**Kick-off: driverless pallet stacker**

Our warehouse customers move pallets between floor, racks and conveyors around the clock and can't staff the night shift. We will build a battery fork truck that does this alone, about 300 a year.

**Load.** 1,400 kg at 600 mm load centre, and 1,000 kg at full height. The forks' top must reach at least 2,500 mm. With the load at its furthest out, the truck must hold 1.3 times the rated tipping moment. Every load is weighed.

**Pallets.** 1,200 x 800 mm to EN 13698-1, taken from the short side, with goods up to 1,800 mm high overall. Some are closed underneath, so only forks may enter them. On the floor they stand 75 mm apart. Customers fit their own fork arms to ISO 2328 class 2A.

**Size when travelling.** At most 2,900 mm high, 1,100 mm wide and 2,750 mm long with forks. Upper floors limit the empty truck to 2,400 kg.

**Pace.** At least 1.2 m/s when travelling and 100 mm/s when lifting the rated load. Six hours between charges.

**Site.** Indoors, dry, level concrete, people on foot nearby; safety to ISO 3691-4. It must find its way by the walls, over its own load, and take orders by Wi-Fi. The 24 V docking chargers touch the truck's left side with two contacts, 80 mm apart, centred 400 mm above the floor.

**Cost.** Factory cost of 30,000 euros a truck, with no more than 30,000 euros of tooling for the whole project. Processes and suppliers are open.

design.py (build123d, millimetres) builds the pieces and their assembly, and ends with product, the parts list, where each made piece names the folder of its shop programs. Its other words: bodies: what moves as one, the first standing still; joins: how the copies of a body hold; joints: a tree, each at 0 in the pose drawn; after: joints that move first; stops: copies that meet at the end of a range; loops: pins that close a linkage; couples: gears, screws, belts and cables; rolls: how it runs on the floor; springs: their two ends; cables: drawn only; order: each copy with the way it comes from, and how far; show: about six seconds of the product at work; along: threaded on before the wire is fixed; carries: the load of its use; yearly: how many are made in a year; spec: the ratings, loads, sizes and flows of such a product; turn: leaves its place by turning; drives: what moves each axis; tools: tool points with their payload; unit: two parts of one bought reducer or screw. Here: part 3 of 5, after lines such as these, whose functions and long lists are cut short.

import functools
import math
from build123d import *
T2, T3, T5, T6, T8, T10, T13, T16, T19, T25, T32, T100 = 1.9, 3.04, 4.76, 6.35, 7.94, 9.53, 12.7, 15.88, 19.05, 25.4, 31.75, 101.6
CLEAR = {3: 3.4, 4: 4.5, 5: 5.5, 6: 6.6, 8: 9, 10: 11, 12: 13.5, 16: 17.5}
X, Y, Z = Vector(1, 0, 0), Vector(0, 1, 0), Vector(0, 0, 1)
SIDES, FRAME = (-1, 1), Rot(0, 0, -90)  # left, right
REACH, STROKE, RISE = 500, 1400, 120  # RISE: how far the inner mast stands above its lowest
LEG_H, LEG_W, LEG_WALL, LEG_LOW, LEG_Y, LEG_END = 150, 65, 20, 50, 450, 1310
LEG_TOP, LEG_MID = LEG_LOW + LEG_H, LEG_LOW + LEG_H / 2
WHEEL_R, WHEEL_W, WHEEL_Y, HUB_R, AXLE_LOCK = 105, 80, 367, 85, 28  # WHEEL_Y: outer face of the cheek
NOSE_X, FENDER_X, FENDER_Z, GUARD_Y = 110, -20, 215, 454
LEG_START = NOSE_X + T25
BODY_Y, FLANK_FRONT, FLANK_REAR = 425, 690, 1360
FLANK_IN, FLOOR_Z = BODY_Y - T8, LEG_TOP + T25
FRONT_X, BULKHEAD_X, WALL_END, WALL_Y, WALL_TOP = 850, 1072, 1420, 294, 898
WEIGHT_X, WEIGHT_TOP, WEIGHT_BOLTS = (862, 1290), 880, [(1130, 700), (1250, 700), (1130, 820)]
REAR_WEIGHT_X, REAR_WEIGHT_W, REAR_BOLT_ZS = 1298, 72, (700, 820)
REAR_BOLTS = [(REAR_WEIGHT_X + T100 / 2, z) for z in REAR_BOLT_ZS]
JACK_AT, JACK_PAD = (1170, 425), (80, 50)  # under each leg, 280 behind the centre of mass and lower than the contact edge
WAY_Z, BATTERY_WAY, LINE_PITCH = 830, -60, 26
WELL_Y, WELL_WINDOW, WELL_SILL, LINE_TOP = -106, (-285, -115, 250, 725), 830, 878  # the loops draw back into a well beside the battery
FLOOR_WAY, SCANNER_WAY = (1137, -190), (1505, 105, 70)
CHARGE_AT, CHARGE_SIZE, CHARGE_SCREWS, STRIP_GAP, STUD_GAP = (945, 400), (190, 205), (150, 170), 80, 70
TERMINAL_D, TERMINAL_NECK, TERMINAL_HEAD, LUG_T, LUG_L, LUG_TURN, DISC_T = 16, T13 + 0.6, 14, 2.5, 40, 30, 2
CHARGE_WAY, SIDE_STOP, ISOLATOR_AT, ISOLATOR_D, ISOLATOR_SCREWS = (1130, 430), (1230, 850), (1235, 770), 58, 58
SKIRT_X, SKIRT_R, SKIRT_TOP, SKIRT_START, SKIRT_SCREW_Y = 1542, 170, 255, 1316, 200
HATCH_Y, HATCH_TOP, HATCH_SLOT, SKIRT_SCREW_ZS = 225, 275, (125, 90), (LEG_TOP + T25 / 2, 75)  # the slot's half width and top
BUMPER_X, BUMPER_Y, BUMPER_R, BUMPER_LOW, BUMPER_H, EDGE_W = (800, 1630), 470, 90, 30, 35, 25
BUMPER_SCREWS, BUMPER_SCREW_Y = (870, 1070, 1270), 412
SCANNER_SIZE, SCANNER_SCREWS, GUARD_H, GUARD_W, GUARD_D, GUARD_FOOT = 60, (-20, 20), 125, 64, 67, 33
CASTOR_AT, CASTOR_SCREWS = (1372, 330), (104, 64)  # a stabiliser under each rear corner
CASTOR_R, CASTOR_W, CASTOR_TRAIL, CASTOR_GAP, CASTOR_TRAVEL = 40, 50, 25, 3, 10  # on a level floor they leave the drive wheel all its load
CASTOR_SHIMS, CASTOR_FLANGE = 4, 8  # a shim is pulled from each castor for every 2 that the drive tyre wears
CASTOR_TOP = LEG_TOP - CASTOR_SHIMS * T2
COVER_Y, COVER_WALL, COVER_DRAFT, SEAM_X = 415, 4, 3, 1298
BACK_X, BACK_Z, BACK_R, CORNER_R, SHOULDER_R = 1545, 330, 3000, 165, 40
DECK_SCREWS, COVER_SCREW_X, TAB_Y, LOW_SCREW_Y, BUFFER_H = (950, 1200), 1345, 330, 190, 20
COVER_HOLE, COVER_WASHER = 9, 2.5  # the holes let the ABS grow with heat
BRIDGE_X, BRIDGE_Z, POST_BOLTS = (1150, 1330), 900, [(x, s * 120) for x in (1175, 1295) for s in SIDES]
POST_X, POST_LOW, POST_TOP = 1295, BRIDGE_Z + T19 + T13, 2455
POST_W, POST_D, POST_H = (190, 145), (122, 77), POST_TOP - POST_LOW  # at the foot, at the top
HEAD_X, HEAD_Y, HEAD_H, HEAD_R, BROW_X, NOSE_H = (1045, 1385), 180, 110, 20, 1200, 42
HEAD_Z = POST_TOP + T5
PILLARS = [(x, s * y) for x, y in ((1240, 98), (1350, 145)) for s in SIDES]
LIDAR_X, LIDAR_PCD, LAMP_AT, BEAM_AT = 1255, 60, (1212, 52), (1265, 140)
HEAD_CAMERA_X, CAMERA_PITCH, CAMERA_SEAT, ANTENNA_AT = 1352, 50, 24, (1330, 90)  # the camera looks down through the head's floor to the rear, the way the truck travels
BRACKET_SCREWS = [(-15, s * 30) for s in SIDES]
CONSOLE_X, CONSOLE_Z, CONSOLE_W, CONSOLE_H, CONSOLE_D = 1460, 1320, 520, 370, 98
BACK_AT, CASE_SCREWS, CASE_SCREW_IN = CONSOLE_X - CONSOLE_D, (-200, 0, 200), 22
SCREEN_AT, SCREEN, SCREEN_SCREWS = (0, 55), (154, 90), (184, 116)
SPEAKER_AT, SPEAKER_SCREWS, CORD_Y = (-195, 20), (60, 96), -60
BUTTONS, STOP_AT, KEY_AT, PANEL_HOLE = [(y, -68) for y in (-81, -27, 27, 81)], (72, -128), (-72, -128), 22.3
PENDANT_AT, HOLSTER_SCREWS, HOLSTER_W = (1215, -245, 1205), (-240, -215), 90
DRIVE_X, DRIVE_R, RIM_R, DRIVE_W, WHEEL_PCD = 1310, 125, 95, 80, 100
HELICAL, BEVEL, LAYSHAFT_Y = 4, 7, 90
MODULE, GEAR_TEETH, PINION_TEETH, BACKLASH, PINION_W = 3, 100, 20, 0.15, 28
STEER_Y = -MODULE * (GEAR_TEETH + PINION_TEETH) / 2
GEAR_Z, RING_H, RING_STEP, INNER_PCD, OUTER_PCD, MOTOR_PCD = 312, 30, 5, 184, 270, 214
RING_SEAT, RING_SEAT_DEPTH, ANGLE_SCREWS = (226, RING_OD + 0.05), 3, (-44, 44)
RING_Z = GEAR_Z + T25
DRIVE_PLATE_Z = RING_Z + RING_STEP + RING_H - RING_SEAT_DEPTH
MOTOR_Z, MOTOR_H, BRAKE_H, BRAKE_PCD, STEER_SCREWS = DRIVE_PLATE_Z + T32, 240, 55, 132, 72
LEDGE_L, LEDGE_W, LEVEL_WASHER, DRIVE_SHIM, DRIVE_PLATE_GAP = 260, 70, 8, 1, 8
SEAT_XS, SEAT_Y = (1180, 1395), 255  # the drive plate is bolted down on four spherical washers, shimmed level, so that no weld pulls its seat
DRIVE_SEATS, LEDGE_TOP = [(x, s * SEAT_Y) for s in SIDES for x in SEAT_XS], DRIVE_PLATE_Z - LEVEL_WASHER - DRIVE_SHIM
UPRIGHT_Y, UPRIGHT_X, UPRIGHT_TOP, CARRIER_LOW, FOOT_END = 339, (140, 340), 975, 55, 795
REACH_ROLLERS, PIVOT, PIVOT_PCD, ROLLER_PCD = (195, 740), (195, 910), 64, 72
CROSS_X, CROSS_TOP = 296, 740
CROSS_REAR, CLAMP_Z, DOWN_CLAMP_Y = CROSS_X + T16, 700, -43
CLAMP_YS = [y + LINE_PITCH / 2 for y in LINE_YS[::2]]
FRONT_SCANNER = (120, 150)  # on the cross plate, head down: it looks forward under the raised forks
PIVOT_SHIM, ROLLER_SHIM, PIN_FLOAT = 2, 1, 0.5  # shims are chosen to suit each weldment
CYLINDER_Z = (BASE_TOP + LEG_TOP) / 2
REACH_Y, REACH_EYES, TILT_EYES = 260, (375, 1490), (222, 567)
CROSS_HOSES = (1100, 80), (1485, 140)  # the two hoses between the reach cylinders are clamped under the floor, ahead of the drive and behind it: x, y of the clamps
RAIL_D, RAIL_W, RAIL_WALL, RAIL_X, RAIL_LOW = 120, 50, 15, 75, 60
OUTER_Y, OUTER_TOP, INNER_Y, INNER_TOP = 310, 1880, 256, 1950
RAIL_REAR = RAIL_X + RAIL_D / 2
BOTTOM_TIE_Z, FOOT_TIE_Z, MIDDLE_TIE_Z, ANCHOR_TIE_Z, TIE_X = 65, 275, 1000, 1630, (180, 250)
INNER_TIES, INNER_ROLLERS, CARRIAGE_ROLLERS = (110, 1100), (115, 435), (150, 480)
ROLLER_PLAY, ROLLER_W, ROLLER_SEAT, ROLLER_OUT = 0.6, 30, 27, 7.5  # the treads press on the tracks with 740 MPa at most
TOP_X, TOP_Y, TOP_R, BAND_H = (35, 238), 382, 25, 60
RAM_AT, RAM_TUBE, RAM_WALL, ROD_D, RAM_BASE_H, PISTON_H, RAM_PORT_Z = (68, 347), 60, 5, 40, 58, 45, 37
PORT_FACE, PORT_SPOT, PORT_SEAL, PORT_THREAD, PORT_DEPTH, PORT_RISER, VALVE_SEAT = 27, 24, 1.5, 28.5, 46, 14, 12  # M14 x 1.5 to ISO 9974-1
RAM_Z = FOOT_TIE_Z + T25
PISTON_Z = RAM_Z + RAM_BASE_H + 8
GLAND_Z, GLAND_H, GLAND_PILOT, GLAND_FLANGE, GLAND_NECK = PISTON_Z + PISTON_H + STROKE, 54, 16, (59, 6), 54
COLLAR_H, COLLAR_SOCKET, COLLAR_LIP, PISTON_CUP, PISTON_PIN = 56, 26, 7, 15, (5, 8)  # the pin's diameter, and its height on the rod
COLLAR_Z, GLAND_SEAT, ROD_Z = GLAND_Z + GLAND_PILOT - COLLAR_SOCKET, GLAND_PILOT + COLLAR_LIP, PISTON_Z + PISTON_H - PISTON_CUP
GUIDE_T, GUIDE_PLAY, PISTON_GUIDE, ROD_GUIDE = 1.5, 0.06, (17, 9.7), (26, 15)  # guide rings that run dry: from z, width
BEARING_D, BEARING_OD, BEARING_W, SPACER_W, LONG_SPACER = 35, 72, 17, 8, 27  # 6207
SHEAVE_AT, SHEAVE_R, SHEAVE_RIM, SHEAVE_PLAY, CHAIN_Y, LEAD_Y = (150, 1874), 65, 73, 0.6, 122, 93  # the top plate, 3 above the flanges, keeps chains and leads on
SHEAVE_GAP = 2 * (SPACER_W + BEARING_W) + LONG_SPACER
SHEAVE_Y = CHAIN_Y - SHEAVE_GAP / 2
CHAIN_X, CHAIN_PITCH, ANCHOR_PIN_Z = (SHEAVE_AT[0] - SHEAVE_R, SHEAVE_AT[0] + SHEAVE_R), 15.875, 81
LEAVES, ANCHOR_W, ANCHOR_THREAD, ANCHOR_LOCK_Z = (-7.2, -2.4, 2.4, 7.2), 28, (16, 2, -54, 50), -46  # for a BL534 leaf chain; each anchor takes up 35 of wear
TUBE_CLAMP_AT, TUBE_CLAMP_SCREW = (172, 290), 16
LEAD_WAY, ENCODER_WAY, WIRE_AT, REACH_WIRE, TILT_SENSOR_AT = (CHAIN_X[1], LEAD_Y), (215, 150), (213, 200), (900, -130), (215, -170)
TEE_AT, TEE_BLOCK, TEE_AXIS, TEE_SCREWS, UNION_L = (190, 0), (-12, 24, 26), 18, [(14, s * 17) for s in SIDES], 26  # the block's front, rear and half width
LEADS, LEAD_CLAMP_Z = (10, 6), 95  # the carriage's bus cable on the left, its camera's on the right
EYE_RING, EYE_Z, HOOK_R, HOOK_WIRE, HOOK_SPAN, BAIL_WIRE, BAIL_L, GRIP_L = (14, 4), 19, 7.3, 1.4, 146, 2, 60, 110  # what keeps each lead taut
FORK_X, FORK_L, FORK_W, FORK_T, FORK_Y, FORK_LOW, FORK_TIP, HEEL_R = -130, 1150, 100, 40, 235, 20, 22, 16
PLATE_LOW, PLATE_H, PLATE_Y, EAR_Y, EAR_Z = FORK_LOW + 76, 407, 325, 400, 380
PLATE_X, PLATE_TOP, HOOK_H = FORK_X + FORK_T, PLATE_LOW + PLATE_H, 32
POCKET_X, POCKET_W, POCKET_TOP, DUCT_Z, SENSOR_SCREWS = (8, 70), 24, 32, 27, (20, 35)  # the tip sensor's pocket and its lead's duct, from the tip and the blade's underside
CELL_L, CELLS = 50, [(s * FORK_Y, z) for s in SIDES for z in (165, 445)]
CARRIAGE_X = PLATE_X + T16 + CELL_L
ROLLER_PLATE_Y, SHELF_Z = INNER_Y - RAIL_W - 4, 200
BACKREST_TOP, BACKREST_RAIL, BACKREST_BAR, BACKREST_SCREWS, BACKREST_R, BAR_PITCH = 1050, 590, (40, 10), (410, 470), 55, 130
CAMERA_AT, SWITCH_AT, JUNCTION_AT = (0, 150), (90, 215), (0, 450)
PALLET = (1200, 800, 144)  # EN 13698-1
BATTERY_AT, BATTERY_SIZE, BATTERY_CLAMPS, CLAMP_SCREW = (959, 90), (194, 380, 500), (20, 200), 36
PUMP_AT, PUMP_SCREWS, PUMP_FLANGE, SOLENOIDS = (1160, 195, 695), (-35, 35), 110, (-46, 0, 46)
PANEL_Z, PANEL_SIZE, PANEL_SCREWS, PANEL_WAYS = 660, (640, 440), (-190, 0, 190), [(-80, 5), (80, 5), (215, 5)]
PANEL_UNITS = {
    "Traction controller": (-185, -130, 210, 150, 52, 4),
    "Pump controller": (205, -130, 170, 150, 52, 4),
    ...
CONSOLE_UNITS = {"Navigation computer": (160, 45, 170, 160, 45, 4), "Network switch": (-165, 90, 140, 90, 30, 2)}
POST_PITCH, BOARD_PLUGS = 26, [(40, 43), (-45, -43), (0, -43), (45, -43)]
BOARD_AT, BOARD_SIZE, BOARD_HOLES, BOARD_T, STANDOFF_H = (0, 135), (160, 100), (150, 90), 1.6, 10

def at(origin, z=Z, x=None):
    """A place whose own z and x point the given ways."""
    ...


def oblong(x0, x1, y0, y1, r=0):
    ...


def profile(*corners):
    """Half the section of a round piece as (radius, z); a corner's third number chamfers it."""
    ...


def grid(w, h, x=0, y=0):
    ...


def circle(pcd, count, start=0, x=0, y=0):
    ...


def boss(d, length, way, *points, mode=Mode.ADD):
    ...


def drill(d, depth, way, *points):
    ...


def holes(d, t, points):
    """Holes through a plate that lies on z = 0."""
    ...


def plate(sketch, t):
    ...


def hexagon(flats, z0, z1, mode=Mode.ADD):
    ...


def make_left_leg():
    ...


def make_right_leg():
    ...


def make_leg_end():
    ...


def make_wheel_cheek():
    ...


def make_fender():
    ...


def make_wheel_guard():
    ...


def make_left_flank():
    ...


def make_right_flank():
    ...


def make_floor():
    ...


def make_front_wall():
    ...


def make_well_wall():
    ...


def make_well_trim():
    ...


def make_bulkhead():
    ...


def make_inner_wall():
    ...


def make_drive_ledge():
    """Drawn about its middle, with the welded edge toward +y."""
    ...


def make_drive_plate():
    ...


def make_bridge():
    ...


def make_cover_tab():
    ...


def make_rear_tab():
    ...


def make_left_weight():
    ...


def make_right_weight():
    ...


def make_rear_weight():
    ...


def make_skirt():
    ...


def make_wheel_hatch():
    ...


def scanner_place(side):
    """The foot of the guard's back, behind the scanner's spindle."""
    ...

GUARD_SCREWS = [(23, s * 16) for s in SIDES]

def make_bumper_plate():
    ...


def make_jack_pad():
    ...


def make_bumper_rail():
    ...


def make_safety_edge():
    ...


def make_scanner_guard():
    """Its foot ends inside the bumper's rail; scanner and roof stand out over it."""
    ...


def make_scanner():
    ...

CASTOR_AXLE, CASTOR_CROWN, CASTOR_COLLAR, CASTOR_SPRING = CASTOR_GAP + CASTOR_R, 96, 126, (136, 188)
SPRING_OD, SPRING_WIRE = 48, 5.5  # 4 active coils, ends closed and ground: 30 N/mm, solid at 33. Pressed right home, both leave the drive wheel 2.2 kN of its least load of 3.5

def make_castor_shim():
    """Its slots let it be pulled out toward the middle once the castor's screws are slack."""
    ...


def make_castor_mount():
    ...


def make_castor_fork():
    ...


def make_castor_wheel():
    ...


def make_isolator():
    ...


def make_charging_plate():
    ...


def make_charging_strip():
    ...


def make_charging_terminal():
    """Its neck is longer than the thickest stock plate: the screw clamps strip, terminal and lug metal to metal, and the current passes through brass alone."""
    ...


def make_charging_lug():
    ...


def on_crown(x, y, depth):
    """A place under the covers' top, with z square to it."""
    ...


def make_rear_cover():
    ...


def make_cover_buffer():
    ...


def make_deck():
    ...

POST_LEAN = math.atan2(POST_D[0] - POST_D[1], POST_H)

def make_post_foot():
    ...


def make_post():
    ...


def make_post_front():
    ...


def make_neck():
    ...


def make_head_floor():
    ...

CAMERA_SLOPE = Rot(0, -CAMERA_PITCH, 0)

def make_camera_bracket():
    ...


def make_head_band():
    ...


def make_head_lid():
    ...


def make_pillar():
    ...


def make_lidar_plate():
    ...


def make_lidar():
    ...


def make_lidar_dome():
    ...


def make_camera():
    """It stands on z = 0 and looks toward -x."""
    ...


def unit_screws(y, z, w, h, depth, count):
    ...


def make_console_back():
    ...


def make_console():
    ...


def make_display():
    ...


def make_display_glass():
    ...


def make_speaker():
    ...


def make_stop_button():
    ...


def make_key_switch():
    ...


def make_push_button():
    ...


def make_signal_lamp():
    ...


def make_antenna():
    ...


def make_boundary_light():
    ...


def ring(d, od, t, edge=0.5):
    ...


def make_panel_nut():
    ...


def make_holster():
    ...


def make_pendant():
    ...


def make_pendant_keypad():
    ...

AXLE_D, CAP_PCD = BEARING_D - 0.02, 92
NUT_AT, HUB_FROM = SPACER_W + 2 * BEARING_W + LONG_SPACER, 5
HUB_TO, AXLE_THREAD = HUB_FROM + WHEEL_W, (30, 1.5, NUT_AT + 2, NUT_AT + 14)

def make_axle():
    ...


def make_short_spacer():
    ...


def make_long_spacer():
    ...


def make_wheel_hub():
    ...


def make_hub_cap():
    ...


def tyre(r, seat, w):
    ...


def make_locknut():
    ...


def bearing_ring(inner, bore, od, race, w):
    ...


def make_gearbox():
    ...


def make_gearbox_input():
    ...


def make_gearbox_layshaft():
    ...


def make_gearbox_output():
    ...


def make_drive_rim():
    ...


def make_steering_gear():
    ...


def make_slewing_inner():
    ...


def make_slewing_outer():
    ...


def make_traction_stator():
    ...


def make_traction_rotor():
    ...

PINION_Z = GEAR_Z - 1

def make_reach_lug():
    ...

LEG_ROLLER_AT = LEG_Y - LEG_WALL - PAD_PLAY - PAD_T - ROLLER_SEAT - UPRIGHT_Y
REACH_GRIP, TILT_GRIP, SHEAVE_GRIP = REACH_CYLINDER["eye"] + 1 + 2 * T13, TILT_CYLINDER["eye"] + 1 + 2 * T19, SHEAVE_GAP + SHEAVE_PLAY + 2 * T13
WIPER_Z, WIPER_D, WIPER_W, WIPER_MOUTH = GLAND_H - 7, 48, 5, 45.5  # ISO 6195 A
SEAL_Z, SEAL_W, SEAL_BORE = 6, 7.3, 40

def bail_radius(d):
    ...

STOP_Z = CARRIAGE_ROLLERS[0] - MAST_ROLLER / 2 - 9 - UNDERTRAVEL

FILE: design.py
def make_panel():
    w, h = PANEL_SIZE
    with BuildPart() as part:
        plate(oblong(-w / 2, w / 2, -h / 2, h / 2, 10), T6)
        holes(CLEAR[6], T6, [(s * (WALL_Y + T16 / 2), z) for s in SIDES for z in PANEL_SCREWS])
        holes(60, T6, PANEL_WAYS)
        holes(5, T6, [p for unit in PANEL_UNITS.values() for p in unit_screws(*unit)])
        holes(3, T6, grid(*BOARD_HOLES, *BOARD_AT))
    return part.part


def posts(width):
    return max(2, width // 40)


def control_unit(name):
    """A bought unit on its base plate, with a row of terminals."""
    _, _, w, h, depth, count = {**PANEL_UNITS, **CONSOLE_UNITS}[name]
    with BuildPart() as part:
        plate(oblong(-w / 2, w / 2, -h / 2, h / 2, 4), 4)
        plate(oblong(16 - w / 2, w / 2 - 16, -h / 2, h / 2, 4), depth - 8)
        chamfer(part.faces().sort_by(Axis.Z)[-1].edges(), 2)
        boss(12, 8, Z, *[((k - (posts(w) - 1) / 2) * POST_PITCH, h / 2 - 14, depth - 8) for k in range(posts(w))])
        holes(CLEAR[5 if name in PANEL_UNITS else 4], 4, unit_screws(0, 0, w, h, depth, count))
    return part.part


def make_valve_board():
    w, h = BOARD_SIZE
    with BuildPart() as part:
        plate(oblong(-w / 2, w / 2, -h / 2, h / 2), BOARD_T)
        holes(3.2, BOARD_T, grid(*BOARD_HOLES))
    return part.part


def make_standoff():
    with BuildPart() as part:
        hexagon(5.5, 0, STANDOFF_H)
        boss(3, 6, -Z, (0, 0, 0))
        drill(3, 7, -Z, (0, 0, STANDOFF_H))
    return part.part


def grommet(hole, bore, t):
    with BuildPart() as part:
        revolve(profile((bore / 2, -2), (hole / 2 + 1.5, -2), (hole / 2 + 1.5, 0), (hole / 2, 0), (hole / 2, t), (hole / 2 + 1.5, t), (hole / 2 + 1.5, t + 2), (bore / 2, t + 2)), Axis.Z)
    return part.part


def sleeve(hole, t):
    """A flanged cable sleeve that is pushed into a hole of a thick plate from z = 0."""
    r = hole / 2
    with BuildPart() as part:
        revolve(profile((r - 3, 2), (r + 2, 2), (r + 2, 0), (r + 0.2, 0), (r + 0.2, -t, 0.8), (r - 3, -t)), Axis.Z)
    return part.part


# ---------------------------------------------------------------- standard fasteners
HEADS = {
    "ISO4762": {3: (5.5, 3), 4: (7, 4), 5: (8.5, 5), 6: (10, 6), 8: (13, 8), 10: (16, 10), 12: (18, 12), 16: (24, 16)},
    "ISO7380": {3: (5.7, 1.65), 4: (7.6, 2.2), 5: (9.5, 2.75), 6: (10.5, 3.3), 8: (14, 4.4), 10: (17.5, 5.5)},
    "ISO10642": {6: (13.4, 3.7), 8: (17.9, 4.95), 16: (33.6, 8.8)},
    "ISO4017": {10: (16, 6.4), 12: (18, 7.5), 16: (24, 10)},
}
SCREWS = {
    "Weight bolt": ("ISO4762", 16, 40), "Skirt screw": ("ISO7380", 8, 20), "Bumper screw": ("ISO7380", 10, 25), "Guard screw": ("ISO7380", 5, 12),
    "Scanner screw": ("ISO7380", 5, 12), "Charging screw": ("ISO7380", 6, 25), "Strip screw": ("ISO10642", 8, 50), "Cover screw": ("ISO7380", 6, 12),
    "Post bolt": ("ISO4762", 12, 30), "Head screw": ("ISO7380", 6, 12), "Lidar screw": ("ISO4762", 4, 14), "Camera screw": ("ISO7380", 4, 10),
    "Console screw": ("ISO7380", 4, 8), "Face screw": ("ISO7380", 4, 10), "Holster screw": ("ISO7380", 4, 10), "Computer screw": ("ISO4762", 4, 8),
    "Cap screw": ("ISO10642", 6, 16), "Wheel bolt": ("ISO4762", 12, 35), "Gear bolt": ("ISO4762", 10, 60), "Ring bolt": ("ISO4762", 10, 55),
    "Motor bolt": ("ISO4762", 10, 35), "Steering screw": ("ISO4762", 8, 30), "Brake screw": ("ISO4762", 6, 65), "Encoder screw": ("ISO4762", 4, 10),
    "Roller pin screw": ("ISO4762", 10, 25), "Pivot screw": ("ISO4762", 8, 25), "Ram bolt": ("ISO4762", 12, 40),
    "Rod bolt": ("ISO4762", 12, 45), "Stop screw": ("ISO4762", 12, 12), "Mast sensor screw": ("ISO4762", 5, 16), "Reach sensor screw": ("ISO4762", 5, 16),
    "Cell bolt": ("ISO4017", 16, 40), "Cell screw": ("ISO10642", 16, 35), "Carriage sensor screw": ("ISO4762", 5, 16), "Fork lock screw": ("ISO4762", 12, 40),
    "Backrest screw": ("ISO4762", 8, 25), "Clamp screw": ("ISO4762", 8, 16), "Pump bolt": ("ISO4762", 10, 25), "Panel screw": ("ISO4762", 6, 16),
    "Unit screw": ("ISO4762", 5, 10), "Axle screw": ("ISO10642", 6, 16), "Pump motor screw": ("ISO4762", 6, 20), "Board screw": ("ISO7380", 3, 6),
    "Line clamp screw": ("ISO4762", 6, 30), "Castor screw": ("ISO4762", 8, 25), "Isolator screw": ("ISO7380", 5, 12), "Front scanner screw": ("ISO4762", 5, 25),
    "Angle sensor screw": ("ISO4762", 6, 16), "Tip screw": ("ISO4762", 3, 12), "Drive plate bolt": ("ISO4762", 12, 60), "Tee screw": ("ISO4762", 6, 50),
    "Bracket screw": ("ISO7380", 4, 8),
}


@functools.cache
def screw(standard, d, length):
    head, h = HEADS[standard][d]
    tip = ((d / 2, -length, 0.1 * d), (0, -length))
    with BuildPart() as part:
        if standard == "ISO10642":
            revolve(profile((0, 0), (head / 2, 0), (d / 2, -h), *tip), Axis.Z)
            hexagon(0.62 * d, -0.6 * h, 0, Mode.SUBTRACT)
        elif standard == "ISO4017":
            revolve(profile((0, 0), (d / 2, 0), *tip), Axis.Z)
            hexagon(head, 0, h)
        else:
            top = [(head / 2, h, 0.1 * d)] if standard == "ISO4762" else [(0.35 * d, h), (0.38 * head, 0.7 * h), (head / 2, 0.15 * h)]
            revolve(profile((0, h), *top, (head / 2, 0), (d / 2, 0), *tip), Axis.Z)
            hexagon((0.8 if standard == "ISO4762" else 0.6) * d, 0.45 * h, h, Mode.SUBTRACT)
    return part.part


def nut(d, flats, h):
    with BuildPart() as part:
        hexagon(flats, 0, h)
        holes(d, h, [(0, 0)])
    return part.part


# ---------------------------------------------------------------- where each copy stands; left copies come first
def pair(y, t, x=0, z=0):
    """Two side plates, t thick, whose inner faces lie y from the middle."""
    return [at((x, -y, z), -Y, X), at((x, y + t, z), -Y, X)]


def across(x, y=0, z=0):
    return at((x, y, z), X, Y)


def outward(y, *points, x=X):
    """Places at (x, z) on both sides, with z pointing away from the middle."""
    return [at((px, s * y, pz), Y * s, x) for s in SIDES for px, pz in points]


def on(places, z, points=((0, 0),), turned=False):
    """Places on others, at their height z; turned ones point back."""
    return [p * Pos(x, y, z) * Rot(180 * turned, 0, 0) for p in (places if isinstance(places, list) else [places]) for x, y in points]


def both(place):
    return [place(s) for s in SIDES]


LIFTED = 2 * RISE
WHEELS, PIVOTS = outward(WHEEL_Y, (0, WHEEL_R)), outward(UPRIGHT_Y + T25, PIVOT, x=Z)
ROLLER_PINS = outward(UPRIGHT_Y, *[(x, LEG_MID) for x in REACH_ROLLERS])
INNER_STUBS = outward(INNER_Y, *[(RAIL_X, z + RISE) for z in INNER_ROLLERS])
CARRIAGE_STUBS = outward(ROLLER_PLATE_Y, *[(RAIL_X, z + LIFTED) for z in CARRIAGE_ROLLERS])
SHEAVES = outward(SHEAVE_Y, (SHEAVE_AT[0], SHEAVE_AT[1] + RISE))
ANCHORS = [Pos(x, s * CHAIN_Y, z + T25) for x, z in ((CHAIN_X[1], ANCHOR_TIE_Z), (CHAIN_X[0], SHELF_Z + LIFTED)) for s in SIDES]
CHAIN_PINS = [a * at((0, -ANCHOR_W / 2, ANCHOR_PIN_Z), Y) for a in ANCHORS]
LINE_CLAMPS, WELL_CLAMPS = [across(CROSS_REAR, y, CLAMP_Z) for y in (*CLAMP_YS, DOWN_CLAMP_Y)], [at((BULKHEAD_X, y, CLAMP_Z), -X, Y) for y in CLAMP_YS]
SHELF_TOP, LEAD_POST_X = SHELF_Z + T25 + LIFTED, CHAIN_X[0] - 10
LEAD_CLAMPS = both(lambda s: at((LEAD_POST_X, s * LEAD_Y, SHELF_TOP + LEAD_CLAMP_Z), X, Y * -s))
LEAD_EYES = both(lambda s: Pos(LEAD_WAY[0], s * LEAD_WAY[1], MIDDLE_TIE_Z + T25))
LEAD_SPRINGS = on(LEAD_EYES, EYE_Z + EYE_RING[0] - EYE_RING[1] - HOOK_WIRE / 2 + HOOK_R)
LEAD_GRIPS = [spring * Pos(0, 0, HOOK_SPAN + HOOK_R - (HOOK_WIRE + BAIL_WIRE) / 2 + bail_radius(d)) for spring, d in zip(LEAD_SPRINGS, LEADS)]
RAMS = both(lambda s: Pos(RAM_AT[0], s * RAM_AT[1], 0))
REACH_PINS = [at((x, s * (REACH_Y - REACH_GRIP / 2), CYLINDER_Z), Y * s) for x in REACH_EYES for s in SIDES]
TILT_PINS = [at((x, -TILT_GRIP / 2, CYLINDER_Z), Y) for x in TILT_EYES]
LUG_YS = [s * REACH_Y + y for s in SIDES for y in (-REACH_GRIP / 2, REACH_GRIP / 2 - T13)]
STEERING_AXIS, DRIVE_AXLE, PINION = Pos(DRIVE_X, 0, 0), at((DRIVE_X, 0, DRIVE_R), Y), Pos(DRIVE_X, STEER_Y, PINION_Z) * Rot(0, 0, 180 / PINION_TEETH)
CHARGER, PANEL, FACE, BACK = at((CHARGE_AT[0], -BODY_Y, CHARGE_AT[1]), -Y, X), across(WALL_END, 0, PANEL_Z), across(CONSOLE_X, 0, CONSOLE_Z), across(BACK_AT, 0, CONSOLE_Z)
TERMINALS = on(CHARGER, T13, grid(STUD_GAP, STRIP_GAP), True)
TERMINAL_ENDS = on(TERMINALS, TERMINAL_NECK + TERMINAL_HEAD)
CHARGE_LUGS = [end * Rot(0, 0, s * LUG_TURN) for end, s in zip(TERMINAL_ENDS, SIDES)]  # on the front terminal of each strip
STRIP_WASHERS = on(TERMINAL_ENDS[:2], LUG_T) + TERMINAL_ENDS[2:]
GUARDS, HEAD = both(scanner_place), Pos(POST_X, 0, HEAD_Z)
COVER_POINTS = [on_crown(x, s * TAB_Y, 0) * Rot(0, 0, 90 - 90 * s) for s in SIDES for x in (*DECK_SCREWS, COVER_SCREW_X)] + both(lambda s: across(BACK_X, s * LOW_SCREW_Y, BACK_Z))
TAB_DEPTH, BATTERY_TOP = -COVER_WALL - BUFFER_H - T6, FLOOR_Z + BATTERY_SIZE[2]
RIGHT_STOP, ISOLATOR = (at((x, BODY_Y, z), Y) for x, z in (SIDE_STOP, ISOLATOR_AT))
CASTORS, ANGLE_ENCODER = both(lambda s: Pos(CASTOR_AT[0], s * CASTOR_AT[1], 0)), Pos(DRIVE_X + STEER_Y, 0, MOTOR_Z)
CAMERA_BRACKET, ANTENNA = Pos(HEAD_CAMERA_X, 0, HEAD_Z) * Rot(0, 0, 180), Pos(*ANTENNA_AT, HEAD_Z + HEAD_H + T2)
HEAD_CAMERA = CAMERA_BRACKET * CAMERA_SLOPE * Pos(CAMERA_SEAT, 0, 0)

PORTS = [r * at((-PORT_FACE, 0, RAM_Z + RAM_PORT_Z), -X, Z) for r in RAMS]
TUBE_CLAMPS = both(lambda s: Pos(TUBE_CLAMP_AT[0], s * TUBE_CLAMP_AT[1], MIDDLE_TIE_Z + T25))
REACH_CLAMPS = [at((x, s * y, LEG_TOP), -Z, X * math.copysign(1, x - DRIVE_X)) for x, y in CROSS_HOSES for s in SIDES]
TIPS, SHEAVE_BEARINGS = both(lambda s: Pos(FORK_X - FORK_L, s * FORK_Y, FORK_LOW + LIFTED + POCKET_TOP)), (SPACER_W, SHEAVE_GAP - SPACER_W - BEARING_W)
LAMPS = outward(HEAD_Y, (LAMP_AT[0], HEAD_Z + LAMP_AT[1]))
BEAMS = both(lambda s: at((BEAM_AT[0], s * BEAM_AT[1], POST_TOP), -Z, Y * s))
REACH_ENCODER, HEIGHT_ENCODER = at((*REACH_WIRE, LEG_TOP), -Z, Y), at((*WIRE_AT, RAM_Z), Z, Y)
TEE, TILT_SENSOR = Pos(*TEE_AT, MIDDLE_TIE_Z + T25), Pos(*TILT_SENSOR_AT, MIDDLE_TIE_Z + T25)
SWITCHES = both(lambda s: at((PLATE_X, s * SWITCH_AT[0], SWITCH_AT[1] + LIFTED), -X, -Y))
CAMERA, JUNCTION = at((PLATE_X, CAMERA_AT[0], CAMERA_AT[1] + LIFTED), -X, Y), across(CARRIAGE_X + T19, JUNCTION_AT[0], JUNCTION_AT[1] + LIFTED)
BACKREST_X, PALLET_Z = PLATE_X + T16 / 2, FORK_LOW + LIFTED + FORK_T - 100
ears = lambda half: [(s * half, 0) for s in SIDES]

PLACES = {
    # Chassis
    "Left leg": [at((LEG_START, -LEG_Y, LEG_MID), X, -Z)],
    "Right leg": [at((LEG_START, LEG_Y, LEG_MID), X, Z)],
    "Leg end": [across(NOSE_X, y) for y in (-GUARD_Y, WHEEL_Y - T25)],
    "Wheel cheek": pair(WHEEL_Y - T25, T25),
    "Fender": [Pos(0, y, FENDER_Z) for y in (-GUARD_Y, WHEEL_Y - T25)],
    "Wheel guard": pair(GUARD_Y, T6),
    "Left flank": pair(FLANK_IN, T8)[:1],
    "Right flank": pair(FLANK_IN, T8)[1:],
    "Floor": [Pos(0, 0, LEG_TOP)],
    "Front wall": [across(FRONT_X)],
    "Bulkhead": [across(BULKHEAD_X)],
    "Inner wall": pair(WALL_Y, T16),
    "Well wall": [at((0, WELL_Y, 0), -Y, X)],
    "Well trim": [across(FRONT_X)],
    "Drive ledge": both(lambda s: at((sum(SEAT_XS) / 2, 0, LEDGE_TOP - T25), Z, X * s)),
    "Drive shim": on(Pos(), LEDGE_TOP, DRIVE_SEATS),
    "Levelling washer": on(Pos(), LEDGE_TOP + DRIVE_SHIM, DRIVE_SEATS),
    "Drive plate": on(STEERING_AXIS, DRIVE_PLATE_Z),
    "Drive plate bolt": on(Pos(), MOTOR_Z, DRIVE_SEATS),
    "Bridge": [Pos(POST_X, 0, BRIDGE_Z)],
    "Cover tab": on(COVER_POINTS[:6], TAB_DEPTH),
    "Rear tab": on(COVER_POINTS[6:], TAB_DEPTH),
    "Reach lug": [at((REACH_EYES[0], y + T13, CYLINDER_Z), -Y, X) for y in LUG_YS] + [at((REACH_EYES[1], y, CYLINDER_Z), Y, X) for y in LUG_YS],
    "Left weight": pair(WALL_Y + T16, T100)[:1],
    "Right weight": pair(WALL_Y + T16, T100)[1:],
    "Rear weight": both(lambda s: at((REAR_WEIGHT_X + T100 * (s < 0), s * (WALL_Y + T16), 0), X * s, Y * s)),
    "Weight bolt": on(outward(WALL_Y, *WEIGHT_BOLTS, *REAR_BOLTS), 0, turned=True),
    "Skirt": [Pos(SKIRT_X, 0, LEG_LOW)],
    "Bumper plate": [Pos(0, 0, LEG_LOW - T6)],
    "Jack pad": both(lambda s: Pos(JACK_AT[0], s * JACK_AT[1], LEG_LOW - T6 - T16)),
    "Bumper rail": [Pos(BUMPER_X[1], 0, BUMPER_LOW)],
    "Safety edge": [Pos(BUMPER_X[1], 0, BUMPER_LOW)],
    "Wheel hatch": [across(SKIRT_X)],
    "Skirt screw": on(across(SKIRT_X), T3, [(s * SKIRT_SCREW_Y, z) for z in SKIRT_SCREW_ZS for s in SIDES]),
    "Skirt grommet": on(across(SKIRT_X - T6), 0, [(s * SCANNER_WAY[1], SCANNER_WAY[2]) for s in SIDES]),
    "Bumper screw": [at((x, s * BUMPER_SCREW_Y, LEG_LOW - T6), -Z) for s in SIDES for x in BUMPER_SCREWS],
    "Scanner guard": GUARDS,
    "Scanner": on(GUARDS, GUARD_H / 2, [(T5, 0)]) + [at((CROSS_X, *FRONT_SCANNER), -Z, -X)],
    "Scanner screw": [g * at((0, y, GUARD_H / 2), -X) for g in GUARDS for y in SCANNER_SCREWS],
    "Front scanner screw": on(across(CROSS_REAR, *FRONT_SCANNER), 0, [(y, 0) for y in SCANNER_SCREWS]),
    "Guard screw": on(GUARDS, -T6, GUARD_SCREWS, True),
    "Castor shim": [c * at((0, 0, CASTOR_TOP + k * T2), Z, X * s) for c, s in zip(CASTORS, SIDES) for k in range(CASTOR_SHIMS)],
    "Castor mount": CASTORS,
    "Castor spring": on(CASTORS, CASTOR_SPRING[0]),
    "Castor fork": CASTORS,
    "Castor wheel": [c * at((CASTOR_TRAIL, 0, CASTOR_AXLE), Y) for c in CASTORS],
    "Castor screw": on(CASTORS, CASTOR_TOP - CASTOR_FLANGE, grid(*CASTOR_SCREWS), True),
    "Isolator": [ISOLATOR],
    "Isolator screw": on(ISOLATOR, 6, grid(ISOLATOR_SCREWS, ISOLATOR_SCREWS)),
    "Charging plate": [CHARGER],
    "Charging strip": on(CHARGER, T13, [(0, s * STRIP_GAP / 2) for s in SIDES]),
    "Strip screw": on(CHARGER, T13 + T8, grid(STUD_GAP, STRIP_GAP)),
    "Charging terminal": TERMINALS,
    "Charging lug": CHARGE_LUGS,
    "Strip washer": STRIP_WASHERS,
    "Strip nut": on(STRIP_WASHERS, DISC_T),
    "Charging washer": on(CHARGER, T13, grid(*CHARGE_SCREWS)),
    "Charging screw": on(CHARGER, T13 + 1.6, grid(*CHARGE_SCREWS)),
    "Bulkhead grommet": on(across(BULKHEAD_X), 0, [(BATTERY_WAY, WAY_Z)]),
    "Wall sleeve": [at((x, s * WALL_Y, z), Y * -s) for s, (x, z) in ((-1, CHARGE_WAY), (1, SIDE_STOP), (1, ISOLATOR_AT))],
    "Hose sleeve": [Pos(*FLOOR_WAY, z) for z in (FLOOR_Z, MOTOR_Z)],
    "Cable sleeve": both(lambda s: Pos(SCANNER_WAY[0], s * SCANNER_WAY[1], FLOOR_Z)) + both(lambda s: Pos(LEAD_WAY[0], s * LEAD_WAY[1], ANCHOR_TIE_Z + T25)) + [Pos(*ENCODER_WAY, MIDDLE_TIE_Z + T25)],
    # Covers
    "Rear cover": [Pos(SEAM_X, 0, 0)],
    "Deck": [Pos(SEAM_X, 0, 0)],
    "Cover buffer": on(COVER_POINTS, -COVER_WALL - BUFFER_H),
    "Cover washer": COVER_POINTS,
    "Cover screw": on(COVER_POINTS, COVER_WASHER),
    # Post, head and console
    "Post foot": [Pos(POST_X, 0, BRIDGE_Z + T19)],
    "Post bolt": on(Pos(), POST_LOW, POST_BOLTS),
    "Post": [Pos(POST_X, 0, POST_LOW)],
    "Post front": [at((POST_X - POST_D[0], 0, POST_LOW), (-math.cos(POST_LEAN), 0, math.sin(POST_LEAN)), -Y)],
    "Neck": [across(POST_X, 0, CONSOLE_Z)],
    "Head floor": on(HEAD, -T5),
    "Head band": [HEAD],
    "Head lid": [HEAD],
    "Pillar": on(Pos(), HEAD_Z, PILLARS),
    "Head screw": on(Pos(), POST_TOP, PILLARS, True) + on(Pos(), HEAD_Z + HEAD_H + T2, PILLARS),
    "Lidar plate": [Pos(LIDAR_X, 0, HEAD_Z + HEAD_H + T2)],
    "Lidar": [Pos(LIDAR_X, 0, HEAD_Z + HEAD_H + T2 + T5)],
    "Lidar dome": [Pos(LIDAR_X, 0, HEAD_Z + HEAD_H + T2 + T5)],
    "Lidar screw": on(Pos(), HEAD_Z + HEAD_H, circle(LIDAR_PCD, 4, 45, LIDAR_X), True),
    "Camera bracket": [CAMERA_BRACKET],
    "Bracket screw": on(CAMERA_BRACKET, -T5, BRACKET_SCREWS, True),
    "Head camera": on(HEAD_CAMERA, 0, turned=True),
    "Camera screw": on(HEAD_CAMERA, T3, [(0, s * 30) for s in SIDES]),
    "Antenna": [ANTENNA],
    "Signal lamp": LAMPS,
    "Boundary light": BEAMS,
    "Head nut": on(LAMPS, -T2, turned=True) + on(BEAMS, -T5, turned=True) + on(ANTENNA, -T2, turned=True),
    "Console back": [BACK],
    "Console grommet": [BACK],
    "Console": [FACE],
    "Console screw": [at((BACK_AT + CASE_SCREW_IN, y, CONSOLE_Z + s * CONSOLE_H / 2), Z * s) for s in SIDES for y in CASE_SCREWS],
    "Display": on(FACE, -T2, [SCREEN_AT]),
    "Display glass": on(FACE, -T2, [SCREEN_AT]),
    "Speaker": on(FACE, -T2, [SPEAKER_AT]),
    "Face screw": on(FACE, 0, grid(*SCREEN_SCREWS, *SCREEN_AT) + grid(*SPEAKER_SCREWS, *SPEAKER_AT)),
    "Push button": on(FACE, 0, BUTTONS),
    "Yellow collar": on(FACE, 0, [STOP_AT, KEY_AT]) + [RIGHT_STOP],
    "Stop button": on(FACE, 1, [STOP_AT]) + on(RIGHT_STOP, 1),
    "Key switch": on(FACE, 1, [KEY_AT]),
    "Button nut": on(FACE, -T2, [*BUTTONS, STOP_AT, KEY_AT], True) + on(RIGHT_STOP, -T8, turned=True),
    "Cord grommet": [Pos(CONSOLE_X - 40, CORD_Y, CONSOLE_Z - CONSOLE_H / 2)],
    **{name: on(BACK, T5, [unit[:2]]) for name, unit in CONSOLE_UNITS.items()},
    "Computer screw": on(BACK, T5 + 4, [p for unit in CONSOLE_UNITS.values() for p in unit_screws(*unit)]),
    "Holster": [Pos(*PENDANT_AT)],
    "Holster screw": [at((BACK_AT - T5, y, PENDANT_AT[2] + 35), -X) for y in HOLSTER_SCREWS],
    "Pendant": [Pos(*PENDANT_AT)],
    "Pendant keypad": [at(Vector(PENDANT_AT) + (0, -38, 54), -Y, X)],
    # Load wheels
    "Axle": WHEELS,
    "Axle screw": on(WHEELS, -T25 - 6, [(AXLE_LOCK, 0)], True),
    "Short spacer": WHEELS + on(SHEAVES, 0) + on(SHEAVES, SHEAVE_GAP - SPACER_W),
    "Long spacer": on(WHEELS + SHEAVES, SPACER_W + BEARING_W),
    "Wheel hub": WHEELS,
    "Load tyre": on(WHEELS, HUB_FROM + WHEEL_W / 2),
    "Wheel bearing inner": [w * Pos(0, 0, z) for w in WHEELS for z in (SPACER_W, NUT_AT - BEARING_W)],
    "Wheel bearing outer": [w * Pos(0, 0, z) for w in WHEELS for z in (SPACER_W, NUT_AT - BEARING_W)],
    "Locknut": on(WHEELS, NUT_AT),
    "Hub cap": on(WHEELS, HUB_TO),
    "Cap screw": on(WHEELS, HUB_TO + 6, circle(CAP_PCD, 4, 45)),
    # Drive and steering
    "Gearbox": on(STEERING_AXIS, DRIVE_R),
    "Gearbox input": on(STEERING_AXIS, DRIVE_R),
    "Gearbox layshaft": on(STEERING_AXIS, DRIVE_R, [(0, LAYSHAFT_Y)]),
    "Gearbox output": [DRIVE_AXLE],
    "Drive rim": [DRIVE_AXLE],
    "Drive tyre": [DRIVE_AXLE],
    "Wheel bolt": on(DRIVE_AXLE, -8, circle(WHEEL_PCD, 6), True),
    "Steering gear": on(STEERING_AXIS, GEAR_Z),
    "Slewing inner": on(STEERING_AXIS, RING_Z),
    "Slewing outer": on(STEERING_AXIS, RING_Z),
    "Gear bolt": on(STEERING_AXIS, RING_Z + RING_H - 11, circle(INNER_PCD, 8, 22.5)),
    "Ring bolt": on(STEERING_AXIS, MOTOR_Z, circle(OUTER_PCD, 8, 22.5)),
    "Traction stator": on(STEERING_AXIS, MOTOR_Z),
    "Traction rotor": on(STEERING_AXIS, MOTOR_Z),
    "Motor bolt": on(STEERING_AXIS, MOTOR_Z + 14, circle(MOTOR_PCD, 4, 45)),
    "Brake": on(STEERING_AXIS, MOTOR_Z + MOTOR_H),
    "Brake disc": on(STEERING_AXIS, MOTOR_Z + MOTOR_H),
    "Brake screw": on(STEERING_AXIS, MOTOR_Z + MOTOR_H + BRAKE_H, circle(BRAKE_PCD, 3, 90)),
    "Motor encoder": on(STEERING_AXIS, MOTOR_Z + MOTOR_H + BRAKE_H),
    "Encoder screw": on(STEERING_AXIS, MOTOR_Z + MOTOR_H + BRAKE_H + 3, ears(36)),
    "Steering motor": [Pos(DRIVE_X, STEER_Y, MOTOR_Z)],
    "Steering shaft": [PINION],
    "Steering pinion": [PINION],
    "Pinion key": [PINION],
    "Pinion circlip": on(PINION, -1.25),
    "Steering screw": on(STEERING_AXIS, MOTOR_Z + 12, grid(STEER_SCREWS, STEER_SCREWS, 0, STEER_Y)),
    "Angle encoder": [ANGLE_ENCODER],
    "Angle pinion": [Pos(DRIVE_X + STEER_Y, 0, PINION_Z) * Rot(0, 0, 180 / PINION_TEETH)],
    "Angle sensor screw": on(ANGLE_ENCODER, 6, [(0, y) for y in ANGLE_SCREWS]),
    # Reach carrier
    "Upright": pair(UPRIGHT_Y, T25),
    "Cross plate": [across(CROSS_X)],
    "Base plate": [Pos(CROSS_REAR, 0, CARRIER_LOW)],
    "Tilt rib": pair(TILT_GRIP / 2 - T19, T19, TILT_EYES[1], CYLINDER_Z),
    "Roller pin": ROLLER_PINS,
    "Roller pin screw": on(ROLLER_PINS, -10, circle(ROLLER_PCD, 4, 45), True),
    "Leg shim": on(ROLLER_PINS, LEG_ROLLER_AT - ROLLER_SHIM),
    "Leg roller inner": on(ROLLER_PINS, LEG_ROLLER_AT),
    "Leg roller": on(ROLLER_PINS, LEG_ROLLER_AT),
    "Reach barrel": both(lambda s: at((REACH_EYES[1], s * REACH_Y, CYLINDER_Z), Z, -X)),
    "Reach rod": both(lambda s: at((REACH_EYES[0], s * REACH_Y, CYLINDER_Z), Z, -X)),
    "Reach pin": REACH_PINS,
    "Reach circlip": on(REACH_PINS, REACH_GRIP + PIN_FLOAT + 0.05),
    "Reach encoder": [REACH_ENCODER],
    "Reach sensor screw": on(REACH_ENCODER, 4, ears(42)),
    "Tilt barrel": [at((TILT_EYES[1], 0, CYLINDER_Z), Z, -X)],
    "Tilt rod": [at((TILT_EYES[0], 0, CYLINDER_Z), Z, -X)],
    "Tilt pin": TILT_PINS,
    "Tilt circlip": on(TILT_PINS, TILT_GRIP + PIN_FLOAT + 0.05),
    "Pivot pin": on(PIVOTS, 0, turned=True),
    "Pivot screw": on(PIVOTS, 10, circle(PIVOT_PCD, 3)),
    "Pivot shim": on(PIVOTS, -T25, turned=True),
    "Sensor line clamp": [LINE_CLAMPS[0], WELL_CLAMPS[0]],
    "Mast line clamp": [LINE_CLAMPS[1], WELL_CLAMPS[1]],
    "Tilt hose clamp": [*LINE_CLAMPS[2:], WELL_CLAMPS[2]],
    "Reach hose clamp": REACH_CLAMPS,
    "Line clamp screw": on(LINE_CLAMPS + WELL_CLAMPS, 20) + on(TUBE_CLAMPS + LEAD_CLAMPS + REACH_CLAMPS, 20, [(TUBE_CLAMP_SCREW, 0)]),
    # Outer mast and rams
    "Outer rail": both(lambda s: at((RAIL_X, s * OUTER_Y, RAIL_LOW), Z, X * -s)),
    "Bottom tie": [Pos(0, 0, BOTTOM_TIE_Z)],
    "Foot tie": [Pos(0, 0, FOOT_TIE_Z)],
    "Middle tie": [Pos(0, 0, MIDDLE_TIE_Z)],
    "Anchor tie": [Pos(0, 0, ANCHOR_TIE_Z)],
    "Anchor rib": [across(TIE_X[1] - T13, 0, ANCHOR_TIE_Z)],
    "Pivot lug": pair(OUTER_Y, T25),
    "Pivot bush": on(outward(OUTER_Y + T25, PIVOT), 0, turned=True),
    "Tilt lug": pair(TILT_GRIP / 2 - T19, T19, TILT_EYES[0], CYLINDER_Z),
    "Gusset": pair(OUTER_Y - T13 - 4, T13, RAIL_REAR, ANCHOR_TIE_Z + T25),
    "Ram base": on(RAMS, RAM_Z),
    "Ram tube": on(RAMS, RAM_Z + RAM_BASE_H),
    "Ram collar": on(RAMS, COLLAR_Z),
    "Ram gland": on(RAMS, GLAND_Z),
    "Gland nut": on(RAMS, GLAND_Z + GLAND_SEAT + GLAND_FLANGE[1]),
    "Rod guide": on(RAMS, GLAND_Z + ROD_GUIDE[0]),
    "Rod wiper": on(RAMS, GLAND_Z + WIPER_Z),
    "Ram piston": on(RAMS, PISTON_Z + RISE),
    "Piston seal": on(RAMS, PISTON_Z + RISE + SEAL_Z + 0.15),
    "Piston guide": on(RAMS, PISTON_Z + RISE + PISTON_GUIDE[0]),
    "Piston pin": [r * at((-22.5, 0, ROD_Z + RISE + PISTON_PIN[1]), X) for r in RAMS],
    "Ram rod": on(RAMS, ROD_Z + RISE),
    "Ram bolt": on(RAMS, FOOT_TIE_Z, turned=True),
    "Rod bolt": on(RAMS, INNER_TOP + RISE + T25),
    "Burst valve": on(PORTS, -VALVE_SEAT),
    "Port seal": PORTS,
    "Port elbow": on(PORTS, PORT_SEAL),
    "Lift tee": [TEE],
    "Tee screw": on(TEE, 2 * TEE_AXIS, TEE_SCREWS),
    "Lead eye": LEAD_EYES,
    "Lead spring": LEAD_SPRINGS,
    "Bus lead grip": LEAD_GRIPS[:1],
    "Camera lead grip": LEAD_GRIPS[1:],
    "Tube clamp": TUBE_CLAMPS,
    "Tilt sensor": [TILT_SENSOR],
    "Height encoder": [HEIGHT_ENCODER],
    "Mast sensor screw": on(TILT_SENSOR, 4, ears(22)) + on(HEIGHT_ENCODER, 4, ears(42)),
    # Inner mast and chains
    "Inner rail": both(lambda s: at((RAIL_X, s * INNER_Y, RAIL_LOW + RISE), Z, X * -s)),
    "Inner tie": [across(RAIL_REAR, 0, z + RISE) for z in INNER_TIES],
    "Top plate": [Pos(0, 0, INNER_TOP + RISE)],
    "Wire stud": [at((*WIRE_AT, INNER_TOP + RISE), -Z)],
    "Top band": [Pos(TOP_X[1], 0, INNER_TOP + RISE - BAND_H)],
    "Sheave lug": [pair(y, T13, SHEAVE_AT[0], SHEAVE_AT[1] + RISE)[k] for k in (0, 1) for y in (SHEAVE_Y - T13, SHEAVE_Y + SHEAVE_GAP + SHEAVE_PLAY)],
    "Roller stub": INNER_STUBS + CARRIAGE_STUBS,
    "Mast roller inner": on(INNER_STUBS + CARRIAGE_STUBS, ROLLER_OUT),
    "Mast roller": on(INNER_STUBS + CARRIAGE_STUBS, ROLLER_OUT),
    "Roller shim": on(INNER_STUBS + CARRIAGE_STUBS, ROLLER_OUT - ROLLER_SHIM),
    "Thrust pad": on(INNER_STUBS + CARRIAGE_STUBS, ROLLER_OUT + ROLLER_SEAT) + on(ROLLER_PINS, LEG_ROLLER_AT + ROLLER_SEAT),
    "Stop screw": on(outward(INNER_Y - RAIL_WALL, (RAIL_X, STOP_Z + RISE)), 0, turned=True),
    "Sheave": SHEAVES,
    "Sheave bearing inner": [w * Pos(0, 0, z) for w in SHEAVES for z in SHEAVE_BEARINGS],
    "Sheave bearing outer": [w * Pos(0, 0, z) for w in SHEAVES for z in SHEAVE_BEARINGS],
    "Sheave ring": on(SHEAVES, SHEAVE_GAP - SPACER_W + 0.05),
    "Sheave pin": on(SHEAVES, -T13),
    "Sheave circlip": on(SHEAVES, SHEAVE_GRIP - T13 + PIN_FLOAT + 0.05),
    "Chain anchor": ANCHORS,
    "Anchor nut": ANCHORS + on(ANCHORS, -T25, turned=True),
    "Anchor lock pin": [a * at((0, -12, ANCHOR_LOCK_Z), Y) for a in ANCHORS],
    "Chain end": on(ANCHORS, ANCHOR_PIN_Z),
    "Chain pin": CHAIN_PINS,
    "Chain clip": on(CHAIN_PINS, ANCHOR_W + 0.35),
    # Carriage and forks
    "Roller plate": pair(ROLLER_PLATE_Y - T25, T25, RAIL_X, LIFTED),
    "Carriage plate": [across(CARRIAGE_X, 0, LIFTED)],
    "Chain shelf": [Pos(RAIL_X, 0, SHELF_Z + LIFTED)],
    "Lead post": both(lambda s: across(LEAD_POST_X - T6, s * (LEAD_Y - TUBE_CLAMP_SCREW), SHELF_TOP)),
    "Bus lead clamp": LEAD_CLAMPS[:1],
    "Camera lead clamp": LEAD_CLAMPS[1:],
    "Load cell": on(across(PLATE_X, 0, LIFTED), T16, CELLS),
    "Cell bolt": on(across(CARRIAGE_X, 0, LIFTED), T19, CELLS),
    "Cell screw": on(across(PLATE_X, 0, LIFTED), 0, CELLS, True),
    "Fork plate": [across(PLATE_X, 0, LIFTED)],
    "Fork": pair(FORK_Y - FORK_W / 2, FORK_W, FORK_X, FORK_LOW + LIFTED),
    "Fork lock screw": both(lambda s: Pos(BACKREST_X, s * FORK_Y, PLATE_TOP + HOOK_H + LIFTED)),
    "Tip sensor": TIPS,
    "Tip screw": on(TIPS, -7.5, [(x, 0) for x in SENSOR_SCREWS], True),
    "Pallet switch": SWITCHES,
    "Pallet camera": [CAMERA],
    "Junction box": [JUNCTION],
    "Carriage sensor screw": on(SWITCHES, 4, ears(25)) + on(CAMERA, 4, ears(57)) + on(JUNCTION, 4, ears(60)),
    "Backrest frame": [Pos(BACKREST_X, 0, BACKREST_TOP + LIFTED)],
    "Backrest rail": [at((BACKREST_X, -EAR_Y, BACKREST_RAIL + LIFTED), Y, X)],
    "Backrest bar": [Pos(BACKREST_X, k * BAR_PITCH, BACKREST_RAIL + LIFTED + BACKREST_BAR[1] / 2) for k in range(-2, 3)],
    "Backrest screw": outward(EAR_Y + BACKREST_BAR[1], *[(BACKREST_X, z + LIFTED) for z in BACKREST_SCREWS]),
    "Pallet": [Pos(FORK_X - HEEL_R, 0, PALLET_Z)],
    "Cartons": [Pos(FORK_X - HEEL_R, 0, PALLET_Z + PALLET[2])],
    # Supply and controls
    "Battery": [Pos(*BATTERY_AT, FLOOR_Z)],
    "Battery clamp": [Pos(BULKHEAD_X, y, BATTERY_TOP) for y in BATTERY_CLAMPS],
    "Clamp screw": [Pos(BULKHEAD_X - CLAMP_SCREW, y, BATTERY_TOP + T5) for y in BATTERY_CLAMPS] + [at((BULKHEAD_X - T5, y, BATTERY_TOP + CLAMP_SCREW), -X) for y in BATTERY_CLAMPS],
    "Power pack": [Pos(*PUMP_AT)],
    "Pump motor": [Pos(*PUMP_AT)],
    "Pump motor screw": on(Pos(*PUMP_AT), 38, grid(PUMP_FLANGE, PUMP_FLANGE)),
    "Pump bolt": [at((BULKHEAD_X, PUMP_AT[1] + y, PUMP_AT[2]), -X) for y in PUMP_SCREWS],
    "Panel": [PANEL],
    "Panel grommet": on(PANEL, 0, PANEL_WAYS),
    "Panel screw": on(PANEL, T6, [(s * (WALL_Y + T16 / 2), z) for s in SIDES for z in PANEL_SCREWS]),
    **{name: on(PANEL, T6, [unit[:2]]) for name, unit in PANEL_UNITS.items()},
    "Unit screw": on(PANEL, T6 + 4, [p for unit in PANEL_UNITS.values() for p in unit_screws(*unit)]),
    "Standoff": on(PANEL, T6, grid(*BOARD_HOLES, *BOARD_AT)),
    "Valve board": on(PANEL, T6 + STANDOFF_H, [BOARD_AT]),
    "Board screw": on(PANEL, T6 + STANDOFF_H + BOARD_T, grid(*BOARD_HOLES, *BOARD_AT)),
}


def copies(name, piece=None):
    piece = screw(*SCREWS[name]) if piece is None else piece
    return [FRAME * place * piece for place in PLACES[name]]


if __name__ == "__main__":
    assembly = Compound(children=[
        *copies("Left leg", make_left_leg()),  # Left leg
        *copies("Right leg", make_right_leg()),  # Right leg
        *copies("Leg end", make_leg_end()),  # Leg end
        *copies("Wheel cheek", make_wheel_cheek()),  # Wheel cheek
        *copies("Fender", make_fender()),  # Fender
        *copies("Wheel guard", make_wheel_guard()),  # Wheel guard
        *copies("Left flank", make_left_flank()),  # Left flank
        *copies("Right flank", make_right_flank()),  # Right flank
        *copies("Floor", make_floor()),  # Floor
        *copies("Front wall", make_front_wall()),  # Front wall
        *copies("Bulkhead", make_bulkhead()),  # Bulkhead
        *copies("Well wall", make_well_wall()),  # Well wall
        *copies("Well trim", make_well_trim()),  # Well trim
        *copies("Inner wall", make_inner_wall()),  # Inner wall
        *copies("Drive ledge", make_drive_ledge()),  # Drive ledge
        *copies("Drive shim", ring(13, 24, DRIVE_SHIM, 0.1)),  # Drive shim
        *copies("Levelling washer", ring(13, 24, LEVEL_WASHER)),  # Levelling washer
        *copies("Drive plate", make_drive_plate()),  # Drive plate
        *copies("Drive plate bolt"),  # Drive plate bolt
        *copies("Bridge", make_bridge()),  # Bridge
        *copies("Cover tab", make_cover_tab()),  # Cover tab
        *copies("Rear tab", make_rear_tab()),  # Rear tab
        *copies("Reach lug", make_reach_lug()),  # Reach lug
        *copies("Left weight", make_left_weight()),  # Left weight
        *copies("Right weight", make_right_weight()),  # Right weight
        *copies("Rear weight", make_rear_weight()),  # Rear weight
        *copies("Weight bolt"),  # Weight bolt
        *copies("Skirt", make_skirt()),  # Skirt
        *copies("Bumper plate", make_bumper_plate()),  # Bumper plate

        *copies("Jack pad", make_jack_pad()),  # Jack pad
        *copies("Bumper rail", make_bumper_rail()),  # Bumper rail
        *copies("Safety edge", make_safety_edge()),  # Safety edge
        *copies("Wheel hatch", make_wheel_hatch()),  # Wheel hatch
        *copies("Skirt screw"),  # Skirt screw
        *copies("Skirt grommet", grommet(20, 13, T6)),  # Skirt grommet
        *copies("Bumper screw"),  # Bumper screw
        *copies("Scanner guard", make_scanner_guard()),  # Scanner guard
        *copies("Scanner", make_scanner()),  # Scanner
        *copies("Scanner screw"),  # Scanner screw
        *copies("Guard screw"),  # Guard screw
        *copies("Front scanner screw"),  # Front scanner screw
        *copies("Castor shim", make_castor_shim()),  # Castor shim
        *copies("Castor mount", make_castor_mount()),  # Castor mount
        *copies("Castor spring", ring(SPRING_OD - 2 * SPRING_WIRE, SPRING_OD, CASTOR_SPRING[1] - CASTOR_SPRING[0])),  # Castor spring
        *copies("Castor fork", make_castor_fork()),  # Castor fork
        *copies("Castor wheel", make_castor_wheel()),  # Castor wheel
        *copies("Castor screw"),  # Castor screw
        *copies("Isolator", make_isolator()),  # Isolator
        *copies("Isolator screw"),  # Isolator screw
        *copies("Charging plate", make_charging_plate()),  # Charging plate
        *copies("Charging strip", make_charging_strip()),  # Charging strip
        *copies("Strip screw"),  # Strip screw
        *copies("Charging terminal", make_charging_terminal()),  # Charging terminal
        *copies("Charging lug", make_charging_lug()),  # Charging lug
        *copies("Strip washer", ring(8.4, 18, DISC_T, 0.2)),  # Strip washer
        *copies("Strip nut", nut(8, 13, 6.8)),  # Strip nut
        *copies("Charging washer", ring(6.4, 18, 1.6, 0.2)),  # Charging washer
        *copies("Charging screw"),  # Charging screw
        *copies("Bulkhead grommet", grommet(70, 64, T8)),  # Bulkhead grommet
        *copies("Wall sleeve", sleeve(40, T16)),  # Wall sleeve
        *copies("Hose sleeve", sleeve(60, T25)),  # Hose sleeve
        *copies("Cable sleeve", sleeve(25, T25)),  # Cable sleeve
        *copies("Rear cover", make_rear_cover()),  # Rear cover
        *copies("Deck", make_deck()),  # Deck
        *copies("Cover buffer", make_cover_buffer()),  # Cover buffer
        *copies("Cover washer", ring(6.4, 14, COVER_WASHER, 0.3)),  # Cover washer
        *copies("Cover screw"),  # Cover screw
        *copies("Post foot", make_post_foot()),  # Post foot
        *copies("Post bolt"),  # Post bolt
        *copies("Post", make_post()),  # Post
        *copies("Post front", make_post_front()),  # Post front
        *copies("Neck", make_neck()),  # Neck
        *copies("Head floor", make_head_floor()),  # Head floor
        *copies("Head band", make_head_band()),  # Head band
        *copies("Head lid", make_head_lid()),  # Head lid
        *copies("Pillar", make_pillar()),  # Pillar
        *copies("Head screw"),  # Head screw
        *copies("Lidar plate", make_lidar_plate()),  # Lidar plate
        *copies("Lidar", make_lidar()),  # Lidar
        *copies("Lidar dome", make_lidar_dome()),  # Lidar dome
        *copies("Lidar screw"),  # Lidar screw
        *copies("Antenna", make_antenna()),  # Antenna
        *copies("Camera bracket", make_camera_bracket()),  # Camera bracket
        *copies("Bracket screw"),  # Bracket screw
        *copies("Head camera", make_camera()),  # Head camera
        *copies("Camera screw"),  # Camera screw
        *copies("Signal lamp", make_signal_lamp()),  # Signal lamp
        *copies("Boundary light", make_boundary_light()),  # Boundary light
        *copies("Head nut", make_panel_nut()),  # Head nut
        *copies("Console back", make_console_back()),  # Console back
        *copies("Console grommet", grommet(70, 64, T5)),  # Console grommet
        *copies("Console", make_console()),  # Console
        *copies("Console screw"),  # Console screw
        *copies("Display", make_display()),  # Display
        *copies("Display glass", make_display_glass()),  # Display glass
        *copies("Speaker", make_speaker()),  # Speaker
        *copies("Face screw"),  # Face screw
        *copies("Push button", make_push_button()),  # Push button
        *copies("Yellow collar", ring(PANEL_HOLE, 60, 1, 0.2)),  # Yellow collar
        *copies("Stop button", make_stop_button()),  # Stop button
        *copies("Key switch", make_key_switch()),  # Key switch
        *copies("Button nut", make_panel_nut()),  # Button nut
        *copies("Cord grommet", grommet(16, 8, T2)),  # Cord grommet
        *copies("Navigation computer", control_unit("Navigation computer")),  # Navigation computer
        *copies("Network switch", control_unit("Network switch")),  # Network switch
        *copies("Computer screw"),  # Computer screw
        *copies("Holster", make_holster()),  # Holster
        *copies("Holster screw"),  # Holster screw
        *copies("Pendant", make_pendant()),  # Pendant
        *copies("Pendant keypad", make_pendant_keypad()),  # Pendant keypad
        *copies("Axle", make_axle()),  # Axle
        *copies("Axle screw"),  # Axle screw
        *copies("Short spacer", make_short_spacer()),  # Short spacer
        *copies("Long spacer", make_long_spacer()),  # Long spacer
        *copies("Wheel hub", make_wheel_hub()),  # Wheel hub
        *copies("Load tyre", tyre(WHEEL_R, HUB_R, WHEEL_W)),  # Load tyre
        *copies("Wheel bearing inner", bearing_ring(True, BEARING_D, BEARING_OD, 24, BEARING_W)),  # Wheel bearing inner
        *copies("Wheel bearing outer", bearing_ring(False, BEARING_D, BEARING_OD, 24, BEARING_W)),  # Wheel bearing outer
        *copies("Locknut", make_locknut()),  # Locknut
        *copies("Hub cap", make_hub_cap()),  # Hub cap
        *copies("Cap screw"),  # Cap screw
        *copies("Gearbox", make_gearbox()),  # Gearbox
        *copies("Gearbox input", make_gearbox_input()),  # Gearbox input
        *copies("Gearbox layshaft", make_gearbox_layshaft()),  # Gearbox layshaft
        *copies("Gearbox output", make_gearbox_output()),  # Gearbox output
        *copies("Drive rim", make_drive_rim()),  # Drive rim
        *copies("Drive tyre", tyre(DRIVE_R, RIM_R, DRIVE_W)),  # Drive tyre
        *copies("Wheel bolt"),  # Wheel bolt
        *copies("Steering gear", make_steering_gear()),  # Steering gear
        *copies("Slewing inner", make_slewing_inner()),  # Slewing inner
        *copies("Slewing outer", make_slewing_outer()),  # Slewing outer
        *copies("Gear bolt"),  # Gear bolt
        *copies("Ring bolt"),  # Ring bolt
        *copies("Traction stator", make_traction_stator()),  # Traction stator
        *copies("Traction rotor", make_traction_rotor()),  # Traction rotor
